**Visit note: recessed mounting rail kit for our 42U, 750 mm wide cabinet**

The customer fits out network rooms. Front cables on switches and patch panels now foul the cabinet door. They want a second 19 inch mounting plane further back, with the cabinet's own rails left in place.

- **Volume and cost:** 3,000 kits a year, at a factory cost of 80 euros or less.
- **Room:** a 6U field and a 15U field, used apart or together.
- **Load:** 50 kg in the 6U field and 130 kg in the 15U field, both at once, with the centre of mass 200 mm behind the panels.
- **Equipment:** hole pattern to EIA-310, rows 465.1 mm apart, at least 450 mm clear. The customer stocks M6 cage nuts for 9.5 mm squares in sheet of 1.7 to 2.7 mm.
- **Cables:** openings of at least 50 x 60 mm on both sides, one beside the 6U field and two beside the 15U.
- **Cabinet:** side beams face each other 707.5 mm apart, in pairs 927 mm apart in height. Each has an upstanding lower lip. 52 mm above that lip's edge hang the teeth of a strip on the upper lip: pitch 6.35, gaps 4 deep, 4 wide at the mouth and 2 at the bottom. Depth marks lie 65 mm above the lower lip's edge. The strip is 2 mm thick. Both lips measure 3.3 to 3.7 mm overall, with 20 mm free behind.
- **Depth:** adjustable in steps of 10 mm or less, with no creep.
- **Fitting:** one person with a cross-head screwdriver. Any other tool comes in the box.
- **Carriage:** 13 kg at most without packing, no piece over 1.2 m.
- **Safety and surroundings:** 0.1 ohm or less from each fitted metal piece to the cabinet's earth. Dry rooms, 10 to 40 °C. Large faces black like the cabinet.

We are a sheet-metal enclosure maker with shears, presses, brakes, lasers, punching, welding, machining and a paint line. Outside suppliers do castings, extrusions, mouldings, plating, heat treatment and fasteners.

The designer's answer:

## What the equipment does to the kit

I design for 10 kg a unit: 60 kg on the 6U pair and 150 kg on the 15U pair, 210 kg in all. That covers the brief's 180 kg.

- Each side carries 105 × 9.81 = 1,030 N.
- The hole row stands (707.5 − 465.1)/2 = 121 mm inboard of the beam. The weight therefore pulls the top fixing away with 1,030 × 121/927 = 134 N.
- The centre of mass lies 200 mm behind the panels. A 6U block on one rail pushes and pulls its ends in depth with 294 × 200/254 = 231 N.

## Reaching beams 927 mm apart

| Option | At the brief's limits | Result |
|---|---|---|
| Equipment rails hung straight on the beams | A 15U rail is 666 mm long, the beams are 927 mm apart | Cannot reach |
| One 21U rail a side | 933 mm, just spans the 927 mm between lower lips | The 6U and 15U fields cannot be used apart |
| Full-height posts | 42 × 44.45 = 1,867 mm | Over 1.2 m |
| Upright channel a side, with separate rails | 1,005 mm channel | Chosen |

The channel is 120 mm wide with 17 mm flanges. They raise its second moment of area from 80 mm⁴ for a flat strip to about 4,700 mm⁴ for the full section. Sheet of 2 mm is 2.1 mm when coated and takes the customer's cage nuts. Sheet of 3 mm would not, and would add about 2.2 kg, bringing the kit to 13.8 kg.

Three rows of 18 squares run up the channel. The two outer rows are alike, so one channel serves left and right. The middle row lies 6.35 mm lower.

## Hanging it with two hands

One person cannot hold a channel and tighten screws. Each channel therefore has two hooks, 84 mm wide, that drop over the lower lips. Their slope is 35° off level, so the weight slides the channel home against the beam at any friction below tan 35° = 0.7.

If the beams' spacing is slightly off, one hook takes everything. Its root, at the ends of its reliefs, then sees 1,030/cos 35° × 8.8 mm/(84 × 2²/6) = 198 MPa.

## Holding depth without creep

The load pushes each fixing along the beam with 1,030 × 125/927 = 139 N, since the centre of mass lies 125 mm behind the channel's middle. I take 500 N, to cover equipment being pushed home.

| Option | Hold | Result |
|---|---|---|
| Friction clamp | About 1,400 N × 0.1 × two faces = 280 N | Under 500 N, and depends on torque |
| Pins through the beams | Positive | Beams need drilling, pins get lost |
| Toothed clamp | One tooth alone: 500 × 4/(2.5 × 4²/6) = 300 MPa | Chosen |

The clamp has eleven teeth at 6.35 mm. It slides 23 mm on two M8 screws, and its fingers stand only 12.5 mm beyond the tooth roots, so it drops clear of the strip.

It also works as a lever. The heel bears on the channel 14 mm below the screws, and the fingers bear behind the upper lip 18.5 mm above them. Each finger takes 14/32.5 = 0.43 of its screw's pull. The fingers stand 3.0 mm off the channel, less than the thinnest lip of 3.3 mm, so no play remains. I estimate 700 N a finger, still to be tested. One turn of slack opens the gap to 4.25 mm, which passes the thickest lip.

## Keeping 450 mm clear

The rail is 125 mm wide. With 2.1 mm of channel and 0.8 mm for the cage nuts' barbs, 451.6 mm stays clear between the coated rails.

The rail's side flange lies inside the channel, while the front face of its web stands 14.75 mm ahead of it. A plain angle cannot do this, because the channel's front flange is in the way. So the rail has a step, which passes behind that flange with 0.75 mm to spare before paint. The side flange stops 57 mm short of each end, clear of the clamp screws' heads.

Three M6 screws hold each rail: one in a round hole near each end, and one in a slot. The slot allows 9.7 mm either way and so accepts the lower middle row. On the 6U rail the weight pulls an end screw with 294 × 118/133 = 261 N.

## Stiffening a rail with cable windows

Windows of 55 x 70 mm weaken the web where it must carry load to the flange. Thicker rails lose: 2.5 mm is 2.6 mm when coated, and the cage nuts stop at 2.7. The bare sheet must therefore be ordered at 2.6 mm at most, tolerance included. Rails of 2 mm would have half the bending stiffness, (2/2.5)³ = 0.51. I keep 2.5 mm and weld a gusset above and below each window, bridging the step.

## Earth through paint

Bands on the channel's back and the outer face of the rail's flange are masked from the powder. Zinc keeps them from rust. Points on the cage nuts and fingers, and serrations under the clamp screws, cut through the remaining paint.

## Materials and processes

The cost aim rules out left and right versions of the channels, rails and clamps. It also limits dies to the gussets, the clamps and one forming stroke on the channel.

| Piece (a kit) | Material | Process | What it asks of the shape |
|---|---|---|---|
| Channel (2) | 2 mm galvanised steel DX51D, ordered as S350GD+Z for its yield of 350 MPa | Turret punch, one form-die stroke, powder coat | One bend radius, reliefs beside the hooks |
| Rails 6U, 15U (2 + 2) | 2.5 mm, the same steel | Laser, brake, powder coat | Laser, as only 1.35 mm remains between the last square and the rail's end |
| Gussets (6 + 6) | 2 mm, the same steel | Progressive die, spot weld | Feet wide enough for welds, two pin holes |
| Clamp (4) | 2.5 mm S355, ordered as S355MC | Progressive die, zinc plate | A cold-forming grade for 2 mm bend radii, nuts clear of the bends |
| Cage nut tool (1) | 0.6 mm steel C45 | Laser, form soft, harden and temper, plate | Bend radius of 1.5 thicknesses |

## Bought parts

- Eight self-clinching M8 nuts and eight M8 x 10 flanged button screws, with 7.7 mm of thread engaged.
- Twelve M6 x 12 cross-head screws and twelve earthing cage nuts, three for each rail.
- One 5 mm hexagon key.

## Order of assembly

1. Cut and fold the rails, form the channels, stamp the gussets and clamps.
2. Pin each gusset in a fixture and spot weld it, two welds in the foot and two in the tab.
3. Mask the earth faces and powder coat.
4. Clinch two nuts into each plated clamp, and screw two clamps to each channel.
5. Pack rails, channels and loose hardware.

## Check against the brief

| Target | Verdict |
|---|---|
| 3,000 a year | Processes chosen for it. Machine hours for 12,000 rails and 36,000 gussets still to be worked out |
| 80 euros | Not costed, so open until each piece and bought part is priced. Served by unhanded channels, rails and clamps, dies only for gussets, clamps and channel forming, and standard fasteners |
| 6U and 15U, apart or together | Met: 21U on one channel |
| 50 kg and 130 kg at once | Open: the ends of the rails' flanges must be stiffened and the hooks' roots strengthened, then both tested |
| EIA-310, 450 mm clear | Pattern met. 451.6 mm clear at nominal sizes; tolerances of folds and beams, 1.6 mm at most, still to be added up |
| Cable openings | Met: six of 55 x 70 mm before paint, for 50 x 60 |
| Depth steps of 10 mm or less | Met: 6.35 mm |
| No creep | To be tested at 500 N a clamp |
| One person, tools | Fitting alone to be tested. Tools met: key and cage nut tool are in the box |
| 13 kg, 1.2 m | Met: 11.6 kg, 1,005 mm |
| 0.1 ohm | To be tested |
| Dry rooms, black | Met: powder over zinc, both sound at 10 to 40 °C. Small hardware is plated, the key blackened |

Weak spots:

- Equipment hung by its ears alone sags. I estimate up to 15 mm for a lone, deep 10 kg 1U unit, and local stress above yield in a small corner at the flange's end. That corner needs stiffening before release. Whether deep, heavy units can also bear on the cabinet's rear rails is still to be asked of the customer.
- With a whole side on one hook, the ends of its reliefs may yield locally. They need a larger radius, or the hook a wider root.
- A push in depth at the top of a rail makes it spring by several millimetres. The rail's ends must be made stiffer, and the customer asked how much spring the equipment allows.
- With both fields on one channel, the outermost rail holes are 18 units apart and the channel's row spans 17. The 15U rail's outer screw then goes one hole further in.

design.py (build123d, millimetres) builds the pieces and their assembly, and ends with product, the parts list, where each made piece names the folder of its shop programs. Its other words: bodies: what moves as one, the first standing still; joins: how the copies of a body hold; joints: a tree, each at 0 in the pose drawn; after: joints that move first; holds_by: the pair that keeps a setting, or hand, or load; stops: copies that meet at the end of a range; order: each copy with the way it comes from, and how far; show: about six seconds of the product at work; stands: false if it is held, hung or bolted down; mounted: what a wall, door or bench holds; comes_out: pulls right out; beside: lies by the product; part_of: the larger machine; yearly: how many are made in a year; spec: the ratings, loads, sizes and flows of such a product; tools: tool points with their payload.

FILE: design.py
"""Recessed rail kit for a 42U cabinet, 750 wide, laid out on the floor as it is unpacked."""
from math import atan2, cos, degrees, radians, tan

from build123d import *


# 19 inch posts to EIA-310
U = 44.45
COAT = 0.05  # powder on each face
SQUARE = 9.5 + 2 * COAT  # for an M6 cage nut
UNIT_HOLES = (-15.875, 0, 15.875)  # about the middle of a unit
HOLE_ROW = 6.7  # from the rail's free edge: rows 465.1 apart leave 451.6 clear when coated, where 450 are needed

SHEET = "galvanised steel DX51D"  # the zinc keeps the masked earth faces from rust; ordered as S350GD+Z, with a yield of 350
STRIP = "structural steel S355"  # ordered as S355MC of 150 HB at most, which takes the clamp's tight bends and its clinch nuts
SPRING = "steel C45"
RELIEF = 3  # slot beside a bend that ends inside the sheet

# Rails: x from the free edge, y from the middle, z from the front face
RAIL_T, RAIL_R = 2.5, 2  # sheet, 2.6 when coated, and inside bend radius
SHORT_UNITS, LONG_UNITS = 6, 15
END_GAP = 0.4  # between two rails that stand end to end
RAIL_W, RAIL_DEPTH = 125, 88  # for beams 707.5 apart, with 0.8 under each flange for the cage nuts' barbs
STEP_X, STEP_H = 103, 20  # the step passes over the channel's flange
FLANGE_SETBACK = 57.15  # from each end, clear of the clamp screws
# A rail takes three M6 screws: one in a slot, and one in a round hole at each end
FIX_D, FIX_SLOT = 6.6, 25.4
FIX_HOLE_Z = STEP_H + RAIL_R + 2 * RAIL_T + FIX_D / 2  # clear of the bend; meets the channel's outer row
FIX_SLOT_Z = FIX_HOLE_Z + U  # meets its middle row
FIX_HOLE_SKIP, FIX_SLOT_SKIP = 1, 2  # units at each end that have none
WINDOW_W, WINDOW_L, WINDOW_R = 55, 70, 3
SHORT_WINDOWS = [(59.5, 0)]
LONG_WINDOWS = [(56, -3.5 * U), (56, 3.5 * U)]
STRAP_L, STRAP_W, STRAP_Y = 30, 4, 44.5

# Gussets: x from the tip, y from the face toward the window, z from the web
GUSSET_T = GUSSET_R = 2
GUSSET_X, GUSSET_Y = 46, 53.5  # from the rail's free edge and the window's middle
GUSSET_L, GUSSET_H, GUSSET_TIP, GUSSET_CORNER = RAIL_W - RAIL_T - GUSSET_X, 58, 6, 2
GUSSET_NOTCH = STEP_H - RAIL_T + RAIL_R + 0.5  # clears the step and its bend; the tab on the flange begins here
FOOT_L, FOOT_W = 54.5, 15
PIN_HOLE, PINS = 3, [(10, 10), (FOOT_L - 10, 10)]  # for the welding fixture, which pushes the tab against the flange

# Support channel: y from the middle, z from the face that lies on the cabinet's beams
CHANNEL_T = CHANNEL_R = 2
CHANNEL_L, CHANNEL_W, CHANNEL_H = 1005, 120, 17
ROW_HOLES, ROW_TOP, ROW_STAGGER = 18, 363, 6.35
ROWS = [(-U, ROW_TOP + ROW_STAGGER), (0, ROW_TOP), (U, ROW_TOP + ROW_STAGGER)]
STATIONS = (496.5, -430.5)  # lines of the sight holes; the drops are measured down from them
TOOTH_PITCH = 6.35  # of the toothed strip on the cabinet's beams
SIGHT_D, SIGHT_X = 7, [teeth * TOOTH_PITCH - 1.6 for teeth in (-8, -4, 0, 5)]
OVAL_L, OVAL_X, OVAL_DROP = 10.5, 16, 9
SLOT_L, SLOT_W, SLOT_DROP = 31, 9, 33
HOOK_W, HOOK_DROP, HOOK_REACH, HOOK_CORNER = 84, 59, 11, 2
HOOK_OFFSET, HOOK_ANGLE = 8, 55  # the channel slides down this slope against the beam, at any friction under 0.7
OPENING_L, OPENING_R, EAR_R = 20, 5, 3  # below the hook's root

# Toothed clamp: origin between the screws, on the face that slides on the channel
CLAMP_T, CLAMP_R = 2.5, 2
CLAMP_W, CLAMP_H = 79.5, 12
CLAMP_HEEL, SIDE_HEEL = 14, 11  # where the plate and its sides end
TEETH, TOOTH_ROOT, TOOTH_TIP, TOOTH_ROOT_W, TOOTH_TIP_W = 11, 11, 15, 4, 2
FINGER_TIP = 23.5
BEAM_LIP, BITE = 3.5, 0.5  # the beam's lip with its toothed strip, and how much closer the fingers reach
FINGER_GAP = BEAM_LIP - BITE
LEAD_L, LEAD_H = 5, 3  # slope under each finger's tip

# Self-clinching nut M8, for sheet from 2.3; the knurl and undercut that the sheet flows into are left off
CLINCH_D, CLINCH_H, CLINCH_HOLE, CLINCH_SHANK = 12.7, 5.5, 10.5, 2.2

# Clamp screw, ISO 7380-2 M8x10
SCREW_D, SCREW_PITCH, SCREW_L, SCREW_X = 8, 1.25, 10, 26
FLANGE_D, FLANGE_H, DOME_D, CROWN_D, HEAD_H, SOCKET_DEPTH = 17.8, 1.5, 13.2, 7, 4.4, 2.6
CLAMP_TRAVEL = SLOT_L - SCREW_D
ENGAGED = SCREW_L - CHANNEL_T - CLAMP_T + CLINCH_SHANK

# Loose hardware, at its standard sizes
M6, PAN_L, PAN_D, PAN_H, PAN_RIM, RECESS_W = 6, 12, 12, 4.6, 2, 1.2  # ISO 7045 M6x12
NUT_W, NUT_H = 10, 5
CAGE_T, CAGE_W, CAGE_L, CAGE_H, CAGE_NECK, BARB_L, BARB = 0.5, 13, 11.5, 6.5, 9.3, 8, 1.2
CAGE_GRIP = 2.7  # the thickest sheet that the barbs close behind
KEY_AF, KEY_LONG, KEY_SHORT, KEY_R = 5, 85, 33, 8  # ISO 2936
TOOL_T, TOOL_W, TOOL_L, TOOL_TIP_W, TOOL_TAPER = 0.6, 13, 80, 6.5, 25
CURL_R, CURL_ANGLE = 10.5, 230
LIP_R, LIP_L = 0.9, 2.1  # catches the cage nut's barb, and passes the square beside its neck

# Places on the floor
SHORT_AT = [Pos(-314, 302), Pos(-135.5, 303)]
LONG_AT = [Pos(-311.5, -176), Pos(-138, -174.5)]
CHANNEL_AT = [Pos(83.5, 2, CHANNEL_H) * Rot(0, 180, 0), Pos(253.5, 7, CLAMP_H)]
CLAMP_LIFT = (0, 0, 10, 5)  # above the lower ends of the slots
HARDWARE_COLUMNS, HARDWARE_ROWS, HARDWARE_TURN = 4, 3, -22

STANDING = (Align.CENTER, Align.CENTER, Align.MIN)


def folded(t, r, *points):
    """Section of sheet t thick along a middle line, bent at inside radius r."""
    with BuildSketch() as section:
        with BuildLine():
            FilletPolyline(*points, radius=r + t / 2)
        trace(line_width=t)
    return section.sketch


def rail_length(units):
    return units * U - END_GAP


def flange_length(units):
    return units * U - 2 * FLANGE_SETBACK


def make_rail(units, windows):
    """Symmetric about its middle: turned end for end, it serves the other side of the cabinet."""
    mid = RAIL_T / 2
    riser_x, step_z, flange_x, step_edge = STEP_X + mid, STEP_H - mid, RAIL_W - mid, RAIL_W - RAIL_T - RAIL_R
    with BuildPart() as rail:
        # Web and step; the step ends where the flange's bend begins, clear of the channel
        with BuildSketch(Plane.XZ):
            add(folded(RAIL_T, RAIL_R, (0, mid), (riser_x, mid), (riser_x, step_z), (step_edge, step_z)))
        extrude(amount=rail_length(units) / 2, both=True)
        # Side flange
        with BuildSketch(Plane.XZ):
            add(folded(RAIL_T, RAIL_R, (step_edge - RAIL_T, step_z), (flange_x, step_z), (flange_x, RAIL_DEPTH)))
        extrude(amount=flange_length(units) / 2, both=True)
        with BuildSketch(Plane.YZ.offset(RAIL_W)):
            with Locations((0, FIX_SLOT_Z)), GridLocations(U, 0, units - 2 * FIX_SLOT_SKIP, 1):
                SlotOverall(FIX_SLOT, FIX_D)
            with Locations((0, FIX_HOLE_Z)), GridLocations(U, 0, units - 2 * FIX_HOLE_SKIP, 1):
                Circle(FIX_D / 2)
        extrude(amount=-RAIL_T, mode=Mode.SUBTRACT)
        # Equipment holes, cable windows and strap slots
        with BuildSketch():
            with GridLocations(0, U, 1, units), Locations(*[(HOLE_ROW, y) for y in UNIT_HOLES]):
                Rectangle(SQUARE, SQUARE)
            with Locations(*windows):
                RectangleRounded(WINDOW_W, WINDOW_L, WINDOW_R)
                with GridLocations(0, 2 * STRAP_Y, 1, 2):
                    SlotOverall(STRAP_L, STRAP_W)
        extrude(amount=RAIL_T, mode=Mode.SUBTRACT)
    return rail.part


def make_short_rail():
    return make_rail(SHORT_UNITS, SHORT_WINDOWS)


def make_long_rail():
    return make_rail(LONG_UNITS, LONG_WINDOWS)


def make_upper_gusset():
    mid, zone = GUSSET_T / 2, GUSSET_T + GUSSET_R
    back = GUSSET_L - zone
    with BuildPart() as gusset:
        with BuildSketch(Plane.XZ) as rib:
            Polygon((0, zone), (FOOT_L, zone), (FOOT_L, GUSSET_NOTCH), (back, GUSSET_NOTCH), (back, GUSSET_H),
                    (back - zone, GUSSET_H), (0, GUSSET_TIP), align=None)
            fillet(rib.vertices().group_by(Axis.Y)[2].sort_by(Axis.X)[0], GUSSET_CORNER)
        extrude(amount=-GUSSET_T)
        # Foot on the web; tab on the flange, turned the other way to clear the screws
        with BuildSketch(Plane.YZ):
            add(folded(GUSSET_T, GUSSET_R, (mid, GUSSET_TIP), (mid, mid), (FOOT_W, mid)))
        extrude(amount=FOOT_L)
        with BuildSketch(Plane.XY.offset(GUSSET_H)):
            add(folded(GUSSET_T, GUSSET_R, (back - zone, mid), (GUSSET_L - mid, mid), (GUSSET_L - mid, GUSSET_T - FOOT_W)))
        extrude(amount=GUSSET_NOTCH - GUSSET_H)
        for end in (0, -1):
            fillet(gusset.edges().group_by(Axis.Y)[end].group_by(SortBy.LENGTH)[0], GUSSET_CORNER)
        with Locations(*PINS):
            Hole(PIN_HOLE / 2)
    return gusset.part


def make_lower_gusset():
    return mirror(make_upper_gusset(), Plane.XZ)


def hook_opening():
    """The cut-out that a hook is formed from, with a relief at each side of its root."""
    with BuildSketch() as opening:
        Rectangle(HOOK_W + 2 * RELIEF, OPENING_L, align=(Align.CENTER, Align.MAX))
        fillet(opening.vertices().group_by(Axis.Y)[0], OPENING_R)
        with GridLocations(HOOK_W + RELIEF, 0, 2, 1):
            SlotOverall(2 * RELIEF, RELIEF, rotation=90)
    return opening.sketch


def hook_section(reach):
    """A hook from the side, about its root."""
    mid = CHANNEL_T / 2
    toe, knee = mid - HOOK_OFFSET, -(CHANNEL_R + mid) * tan(radians(HOOK_ANGLE / 2))
    ankle = knee - HOOK_OFFSET / tan(radians(HOOK_ANGLE))
    return folded(CHANNEL_T, CHANNEL_R, (RELIEF, mid), (knee, mid), (ankle, toe), (-reach, toe))


def make_channel():
    """Stands upright in the cabinet. Behind each line of sight holes a band is masked from the paint, for earth."""
    mid = CHANNEL_T / 2
    side = CHANNEL_W / 2 - mid
    with BuildPart() as channel:
        with BuildSketch(Plane.XZ):
            add(folded(CHANNEL_T, CHANNEL_R, (-side, CHANNEL_H), (-side, mid), (side, mid), (side, CHANNEL_H)))
        extrude(amount=CHANNEL_L / 2, both=True)
        with BuildSketch():
            with Locations(*[(x, top - n * U) for x, top in ROWS for n in range(ROW_HOLES)]):
                Rectangle(SQUARE, SQUARE)
            # Two clamp stations: sight holes, screw slots and the hook's opening
            with Locations(*[(0, y) for y in STATIONS]):
                with Locations(*[(x, 0) for x in SIGHT_X]):
                    Circle(SIGHT_D / 2)
                with Locations((-OVAL_X, -OVAL_DROP), (OVAL_X, -OVAL_DROP)):
                    SlotOverall(OVAL_L, SIGHT_D)
                with Locations((-SCREW_X, -SLOT_DROP), (SCREW_X, -SLOT_DROP)):
                    SlotOverall(SLOT_L, SLOT_W, rotation=90)
                with Locations((0, -HOOK_DROP)):
                    add(hook_opening())
        extrude(amount=CHANNEL_T, mode=Mode.SUBTRACT)
        # The lower opening runs out of the end, and leaves two ears
        fillet(channel.edges(Select.LAST).filter_by(Axis.Z).group_by(Axis.Y)[0], EAR_R)
        # Hooks that hang on the lips of the cabinet's beams
        for y in STATIONS:
            with BuildSketch(Plane.YZ.shift_origin((0, y - HOOK_DROP, 0))):
                add(hook_section(HOOK_REACH))
            extrude(amount=HOOK_W / 2, both=True)
            fillet(channel.edges(Select.LAST).filter_by(Axis.Z).group_by(Axis.Y)[0], HOOK_CORNER)
    return channel.part


def make_clamp():
    """A lever: its heel bears on the channel, and the screws draw its fingers onto the back of the beam's lip.
    That presses the channel's bare band on the beam, with about 700 N a finger once the plate has seated."""
    side, mid, zone = (CLAMP_W - CLAMP_T) / 2, CLAMP_T / 2, CLAMP_T + CLAMP_R
    with BuildPart() as clamp:
        with BuildSketch(Plane.XZ.offset(SIDE_HEEL)):
            add(folded(CLAMP_T, CLAMP_R, (-side, CLAMP_H), (-side, mid), (side, mid), (side, CLAMP_H)))
        extrude(amount=-SIDE_HEEL - TOOTH_ROOT)
        # Heel and teeth
        with BuildSketch():
            Rectangle(CLAMP_W - 2 * zone, CLAMP_HEEL, align=(Align.CENTER, Align.MAX))
            with GridLocations(TOOTH_PITCH, 0, TEETH, 1):
                Polygon((-TOOTH_ROOT_W / 2, TOOTH_ROOT), (TOOTH_ROOT_W / 2, TOOTH_ROOT),
                        (TOOTH_TIP_W / 2, TOOTH_TIP), (-TOOTH_TIP_W / 2, TOOTH_TIP), align=None)
        extrude(amount=CLAMP_T)
        # Fingers, each with a point that bites through the beam's paint
        with BuildSketch(Plane.YZ.offset(side), Plane.YZ.offset(-side)):
            Polygon((TOOTH_ROOT, zone), (TOOTH_TIP, zone), (FINGER_TIP - LEAD_L, FINGER_GAP), (FINGER_TIP, FINGER_GAP + LEAD_H),
                    (FINGER_TIP, CLAMP_H), (TOOTH_ROOT, CLAMP_H), align=None)
        extrude(amount=mid, both=True)
        fillet(clamp.edges().filter_by(Axis.X).group_by(Axis.Z)[-1], CLAMP_R)
        with GridLocations(2 * SCREW_X, 0, 2, 1):
            Hole(CLINCH_HOLE / 2)
    return clamp.part


def make_nut_tool():
    """Stands on its edge; the blade runs along +y from the finger curl."""
    mid = TOOL_T / 2
    with BuildPart() as tool:
        with BuildSketch():
            with BuildLine():
                CenterArc((CURL_R + mid, 0), CURL_R + mid, 180, CURL_ANGLE)
                FilletPolyline((0, 0), (0, TOOL_L - mid), (LIP_L - mid, TOOL_L - mid), radius=LIP_R + mid)
            trace(line_width=TOOL_T)
        extrude(amount=TOOL_W / 2, both=True)
        # The tip narrows to pass a square hole
        with BuildSketch(Plane.YZ):
            Polygon((TOOL_L - TOOL_TAPER, TOOL_W / 2), (TOOL_L - LIP_L, TOOL_TIP_W / 2), (TOOL_L, TOOL_TIP_W / 2),
                    (TOOL_L, TOOL_W / 2), align=None)
            mirror(about=Plane.XZ)
        extrude(amount=LIP_L, both=True, mode=Mode.SUBTRACT)
    return tool.part


def make_clinch_nut():
    with BuildPart() as nut:
        Cylinder(CLINCH_D / 2, CLINCH_H, align=STANDING)
        with Locations((0, 0, -CLINCH_SHANK)):
            Cylinder(CLINCH_HOLE / 2, CLINCH_SHANK, align=STANDING)
        Hole(SCREW_D / 2)
    return nut.part


def make_clamp_screw():
    with BuildPart() as screw:
        with BuildSketch(Plane.XZ):
            with BuildLine():
                Polyline((CROWN_D / 2, HEAD_H), (0, HEAD_H), (0, -SCREW_L), (SCREW_D / 2, -SCREW_L), (SCREW_D / 2, 0),
                         (FLANGE_D / 2, 0), (FLANGE_D / 2, FLANGE_H), (DOME_D / 2, FLANGE_H))
                RadiusArc((CROWN_D / 2, HEAD_H), (DOME_D / 2, FLANGE_H), DOME_D / 2)
            make_face()
        revolve()
        with BuildSketch(Plane.XY.offset(HEAD_H)):
            RegularPolygon(KEY_AF / 2, 6, major_radius=False)
        extrude(amount=-SOCKET_DEPTH, mode=Mode.SUBTRACT)
    return screw.part


def make_pan_screw():
    with BuildPart() as screw:
        Cylinder(PAN_D / 2, PAN_H, align=STANDING)
        fillet(screw.edges().sort_by(Axis.Z)[-1], PAN_H - PAN_RIM)
        with Locations((0, 0, -PAN_L)):
            Cylinder(M6 / 2, PAN_L, align=STANDING)
        with BuildSketch(Plane.XY.offset(PAN_H)):
            Rectangle(M6, RECESS_W)
            Rectangle(RECESS_W, M6)
        extrude(amount=PAN_RIM - PAN_H, mode=Mode.SUBTRACT)
    return screw.part


def make_cage_nut():
    """Lies on its back; the barbs close behind the sheet of a channel or a rail, in a square of 9.5."""
    mid = CAGE_T / 2
    wall, neck, top, throat = CAGE_W / 2 - mid, CAGE_NECK / 2 - mid, CAGE_H - mid, CAGE_H + CAGE_GRIP + mid
    with BuildPart() as nut:
        with BuildSketch(Plane.XZ):
            add(folded(CAGE_T, mid, (-neck, top), (-wall, top), (-wall, mid), (wall, mid), (wall, top), (neck, top)))
        extrude(amount=CAGE_L / 2, both=True)
        with BuildSketch(Plane.XZ):
            for side in (-1, 1):
                add(folded(CAGE_T, mid, (side * neck, top - mid), (side * neck, throat), (side * (neck + BARB), throat)))
        extrude(amount=BARB_L / 2, both=True)
        with Locations((0, 0, CAGE_T)):
            Box(NUT_W, NUT_W, NUT_H, align=STANDING)
        Hole(M6 / 2)
    return nut.part


def make_key():
    corner = KEY_LONG - KEY_AF / 2
    with BuildPart() as key:
        with BuildLine() as path:
            FilletPolyline((0, 0), (0, corner), (KEY_AF / 2 - KEY_SHORT, corner), radius=KEY_R)
        with BuildSketch(Plane.XZ):
            RegularPolygon(KEY_AF / 2, 6, major_radius=False)
        sweep(path=path.line)
    return key.part


def gusset_places(hand):
    return [at * Pos(GUSSET_X, y + hand * GUSSET_Y, RAIL_T) for at, windows in RAILS.values() for _, y in windows]


def hardware_places(x, y, dx, dy):
    """Rows of loose hardware, each half a place to the right of the one before."""
    return [Pos(x + (column + row / 2) * dx, y + row * dy) for row in range(HARDWARE_ROWS) for column in range(HARDWARE_COLUMNS)]


RAILS = {**{f"Rail 6U-{n}": (at, SHORT_WINDOWS) for n, at in enumerate(SHORT_AT, 1)},
         **{f"Rail 15U-{n}": (at, LONG_WINDOWS) for n, at in enumerate(LONG_AT, 1)}}
STATION_AT = [at * Pos(0, y - SLOT_DROP) for at in CHANNEL_AT for y in STATIONS]
CLAMP_AT = [at * Pos(0, lift - CLAMP_TRAVEL / 2) * Rot(0, 180, 0) for at, lift in zip(STATION_AT, CLAMP_LIFT)]
NUT_AT = [at * Pos(x, 0, CLAMP_T) for at in CLAMP_AT for x in (-SCREW_X, SCREW_X)]
SCREW_AT = [at * Pos(0, 0, -CLAMP_T - CHANNEL_T) * Rot(0, 180, 0) for at in NUT_AT]
TURNED = Rot(0, 0, HARDWARE_TURN)
PAN_TILT = atan2((PAN_D - M6) / 2, PAN_L)  # a loose screw lies on its rim and its tip
PAN_LYING = Pos(0, 0, PAN_D / 2 * cos(PAN_TILT)) * TURNED * Rot(degrees(PAN_TILT) - 90, 0, 0)

if __name__ == "__main__":
    short_rail, long_rail, channel = make_short_rail(), make_long_rail(), make_channel()
    upper_gusset, lower_gusset, clamp = make_upper_gusset(), make_lower_gusset(), make_clamp()
    clinch_nut, clamp_screw, pan_screw, cage_nut = make_clinch_nut(), make_clamp_screw(), make_pan_screw(), make_cage_nut()
    assembly = Compound(children=[
        *[place * channel for place in CHANNEL_AT],  # Support channel
        *[place * clamp for place in CLAMP_AT],  # Toothed clamp
        *[place * clinch_nut for place in NUT_AT],  # Clinch nut
        *[place * clamp_screw for place in SCREW_AT],  # Clamp screw
        *[place * short_rail for place in SHORT_AT],  # Rail 6U
        *[place * long_rail for place in LONG_AT],  # Rail 15U
        *[place * upper_gusset for place in gusset_places(1)],  # Upper gusset
        *[place * lower_gusset for place in gusset_places(-1)],  # Lower gusset
        *[place * PAN_LYING * pan_screw for place in hardware_places(-243, 472, 16, 20)],  # Rail screw
        *[place * cage_nut for place in hardware_places(-160, 545, 18, 16)],  # Cage nut
        Pos(-180, 457, TOOL_W / 2) * TURNED * make_nut_tool(),  # Cage nut tool-1
        Pos(-138, 445, KEY_AF / 2) * TURNED * make_key(),  # Hex key-1
    ])

BLACK, YELLOW_ZINC = "#34342f paint", "brass"  # the second is yellow passivated zinc
KG_A_UNIT = 10  # of equipment, on a pair of rails
SLACK = 360  # degrees that free a clamp screw: the clamp can then lift 1.25, and its fingers ride over the beam's lip
clamps = list(enumerate(zip(CLAMP_AT, CLAMP_LIFT), 1))
screws = list(enumerate(SCREW_AT, 1))
welded_to = [rail for rail, (_, windows) in RAILS.items() for _ in windows]
gussets = {f"{hand} gusset-{n}": rail for hand in ("Upper", "Lower") for n, rail in enumerate(welded_to, 1)}
hardware = [f"{name}-{n + 1}" for name in ("Rail screw", "Cage nut") for n in range(HARDWARE_COLUMNS * HARDWARE_ROWS)]
hardware += ["Cage nut tool-1", "Hex key-1"]


def share(name, n, each):
    """The nth set of so many copies."""
    return [f"{name}-{k + 1}" for k in range((n - 1) * each, n * each)]


def thread(male, d, pitch, z0, z1):
    return [{"male": male, "d": d, "pitch": pitch, "from": [0, 0, z0], "to": [0, 0, z1]}]


def lay_down(name, *steps):
    return [{"group": name, "steps": list(steps)}, {"put": ["@" + name], "from": [0, 0, 1], "travel": 120}]


product = {
    "name": "Recessed rail kit for a 42U cabinet",
    "yearly": 3000,

    "pieces": {
        "Support channel": {"folder": "support_channel", "material": SHEET, "finish": BLACK},
        "Rail 6U": {"folder": "rail_6u", "material": SHEET, "finish": BLACK},
        "Rail 15U": {"folder": "rail_15u", "material": SHEET, "finish": BLACK},
        "Upper gusset": {"folder": "upper_gusset", "material": SHEET, "finish": BLACK},
        "Lower gusset": {"folder": "lower_gusset", "material": SHEET, "finish": BLACK},
        "Toothed clamp": {"folder": "toothed_clamp", "material": STRIP, "finish": "zinc steel"},
        "Cage nut tool": {"folder": "cage_nut_tool", "material": SPRING, "finish": YELLOW_ZINC},
        "Clinch nut": {"bought": "self-clinching nut M8", "material": "steel", "finish": "zinc steel", "grams": 4,
                       "threads": thread(False, SCREW_D, SCREW_PITCH, CLINCH_H, -CLINCH_SHANK)},
        # Its serrations lock it, and cut through the paint to earth the channel; they are not drawn
        "Clamp screw": {"bought": "button head screw with serrated flange, ISO 7380-2 M8x10", "material": "steel", "finish": "zinc steel",
                        "grams": 8, "threads": thread(True, SCREW_D, SCREW_PITCH, 0, -SCREW_L)},
        "Rail screw": {"bought": "ISO7045 M6x12", "material": "steel", "finish": YELLOW_ZINC},
        # Its points cut through the channel's paint, to earth the rail; nut and cage are drawn as one, without them
        "Cage nut": {"bought": "earthing cage nut M6 for a 9.5 square hole, sheet 1.7 to 2.7", "material": "steel", "finish": "zinc steel",
                     "grams": 4, "threads": thread(False, M6, 1, CAGE_T, CAGE_T + NUT_H)},
        "Hex key": {"bought": "hexagon key ISO 2936, 5 mm", "material": "steel", "finish": "blackened steel", "grams": 19},
    },
    "bodies": {"kit": ["Support channel-1"],
               **{f"clamp {n}": [f"Toothed clamp-{n}", *share("Clinch nut", n, 2)] for n, _ in clamps},
               **{f"screw {n}": [f"Clamp screw-{n}"] for n, _ in screws}},
    "joins": [*[[gusset, rail, "weld"] for gusset, rail in gussets.items()],  # spot welds: two in the foot, two in the tab
              *[[nut, f"Toothed clamp-{n}", "press"] for n, _ in clamps for nut in share("Clinch nut", n, 2)]],  # clinched after plating
    "joints": [
        *[{"name": f"clamp {n}", "type": "slide", "on": "kit", "moves": f"clamp {n}", "at": at.position, "axis": [0, 1, 0],
           "range": [-lift, CLAMP_TRAVEL - lift], "after": {f"screw {2 * n - 1}": SLACK, f"screw {2 * n}": SLACK},
           "holds_by": [f"Clamp screw-{2 * n}", f"Support channel-{(n + 1) // 2}"]} for n, (at, lift) in clamps],
        *[{"name": f"screw {n}", "type": "screw", "on": f"clamp {(n + 1) // 2}", "moves": f"screw {n}", "at": at.position,
           "axis": at.z_axis.direction, "pitch": SCREW_PITCH, "range": [0, round(360 * ENGAGED / SCREW_PITCH)], "comes_out": True} for n, at in screws],
    ],
    # The ends of the slots stop each clamp
    "stops": [{"joint": f"clamp {n}", "at": end - lift, "between": [f"Clamp screw-{2 * n}", f"Support channel-{(n + 1) // 2}"]}
              for n, (_, lift) in clamps for end in (0, CLAMP_TRAVEL)],
    "stands": False, "mounted": share("Support channel", 1, 2),
    "beside": [*RAILS, *gussets, *hardware],
    "part_of": "42U server cabinet, 750 wide",
    "order": [
        *[step for rail in RAILS for step in lay_down(
            f"welded {rail}", {"put": [rail]},
            {"put": [gusset for gusset in gussets if gussets[gusset] == rail], "from": [0, 0, 1], "travel": RAIL_DEPTH})],
        *[step for n, at in enumerate(CHANNEL_AT, 1) for step in lay_down(
            f"channel {n}", {"put": [f"Support channel-{n}"]},
            *[step for k in (2 * n - 1, 2 * n) for step in (
                {"group": f"clinched {k}", "steps": [{"put": [f"Toothed clamp-{k}"]},
                                                     {"put": share("Clinch nut", k, 2), "from": -at.z_axis.direction, "travel": 20}]},
                {"put": [f"@clinched {k}"], "from": -at.z_axis.direction, "travel": 30})],
            {"put": share("Clamp screw", n, 4), "from": at.z_axis.direction, "travel": 40})],
        {"put": hardware, "from": [0, 0, 1], "travel": 120},
    ],
    # Slacken the screws, drop the clamps, push them up to where they lock, tighten
    "show": [
        {"move": {f"screw {n}": SLACK for n, _ in screws}, "seconds": 1.5},
        {"move": {f"clamp {n}": -lift for n, (_, lift) in clamps}, "seconds": 1},
        {"move": {f"clamp {n}": CLAMP_TRAVEL - lift for n, (_, lift) in clamps}, "seconds": 2},
        {"move": {f"screw {n}": 0 for n, _ in screws}, "seconds": 1.5},
    ],
    "spec": {
        # Fitted, a pair of rails stands 465.1 apart between its rows of holes
        "mates": [["Rail 6U-1", "rack 19 posts"], ["Rail 15U-1", "rack 19 posts"]],
        # With its screws slack and both its clamps down, a channel is lifted 5 off its hooks before it is pulled
        "swap": {"pull": [0, 0, 1], "grip": "Support channel-2", "release": "clamp 3", "tools": True, "undo": share("Clamp screw", 2, 4)},
        "loads": [
            # What the beam's teeth put on a tightened clamp: along the beam, and out of mesh
            *[{"on": "Toothed clamp-1", "newtons": 500, "way": way, "at": (CLAMP_AT[0] * Pos(0, TOOTH_ROOT, CLAMP_T / 2)).position}
              for way in ([1, 0, 0], [0, -1, 0])],
            # Half the weight of the equipment hangs on each rail's row of holes, and on each channel
            *[{"on": f"Rail {units}U-1", "newtons": 9.81 * KG_A_UNIT * units / 2, "way": [0, -1, 0], "at": (at * Pos(SQUARE + HOLE_ROW, 0, RAIL_T / 2)).position}
              for units, at in ((SHORT_UNITS, SHORT_AT[0]), (LONG_UNITS, LONG_AT[0]))],
            {"on": "Support channel-1", "newtons": 9.81 * KG_A_UNIT * (SHORT_UNITS + LONG_UNITS) / 2, "way": [0, -1, 0]}],
        "rated_kg": KG_A_UNIT * (SHORT_UNITS + LONG_UNITS), "grams": 11600},
}
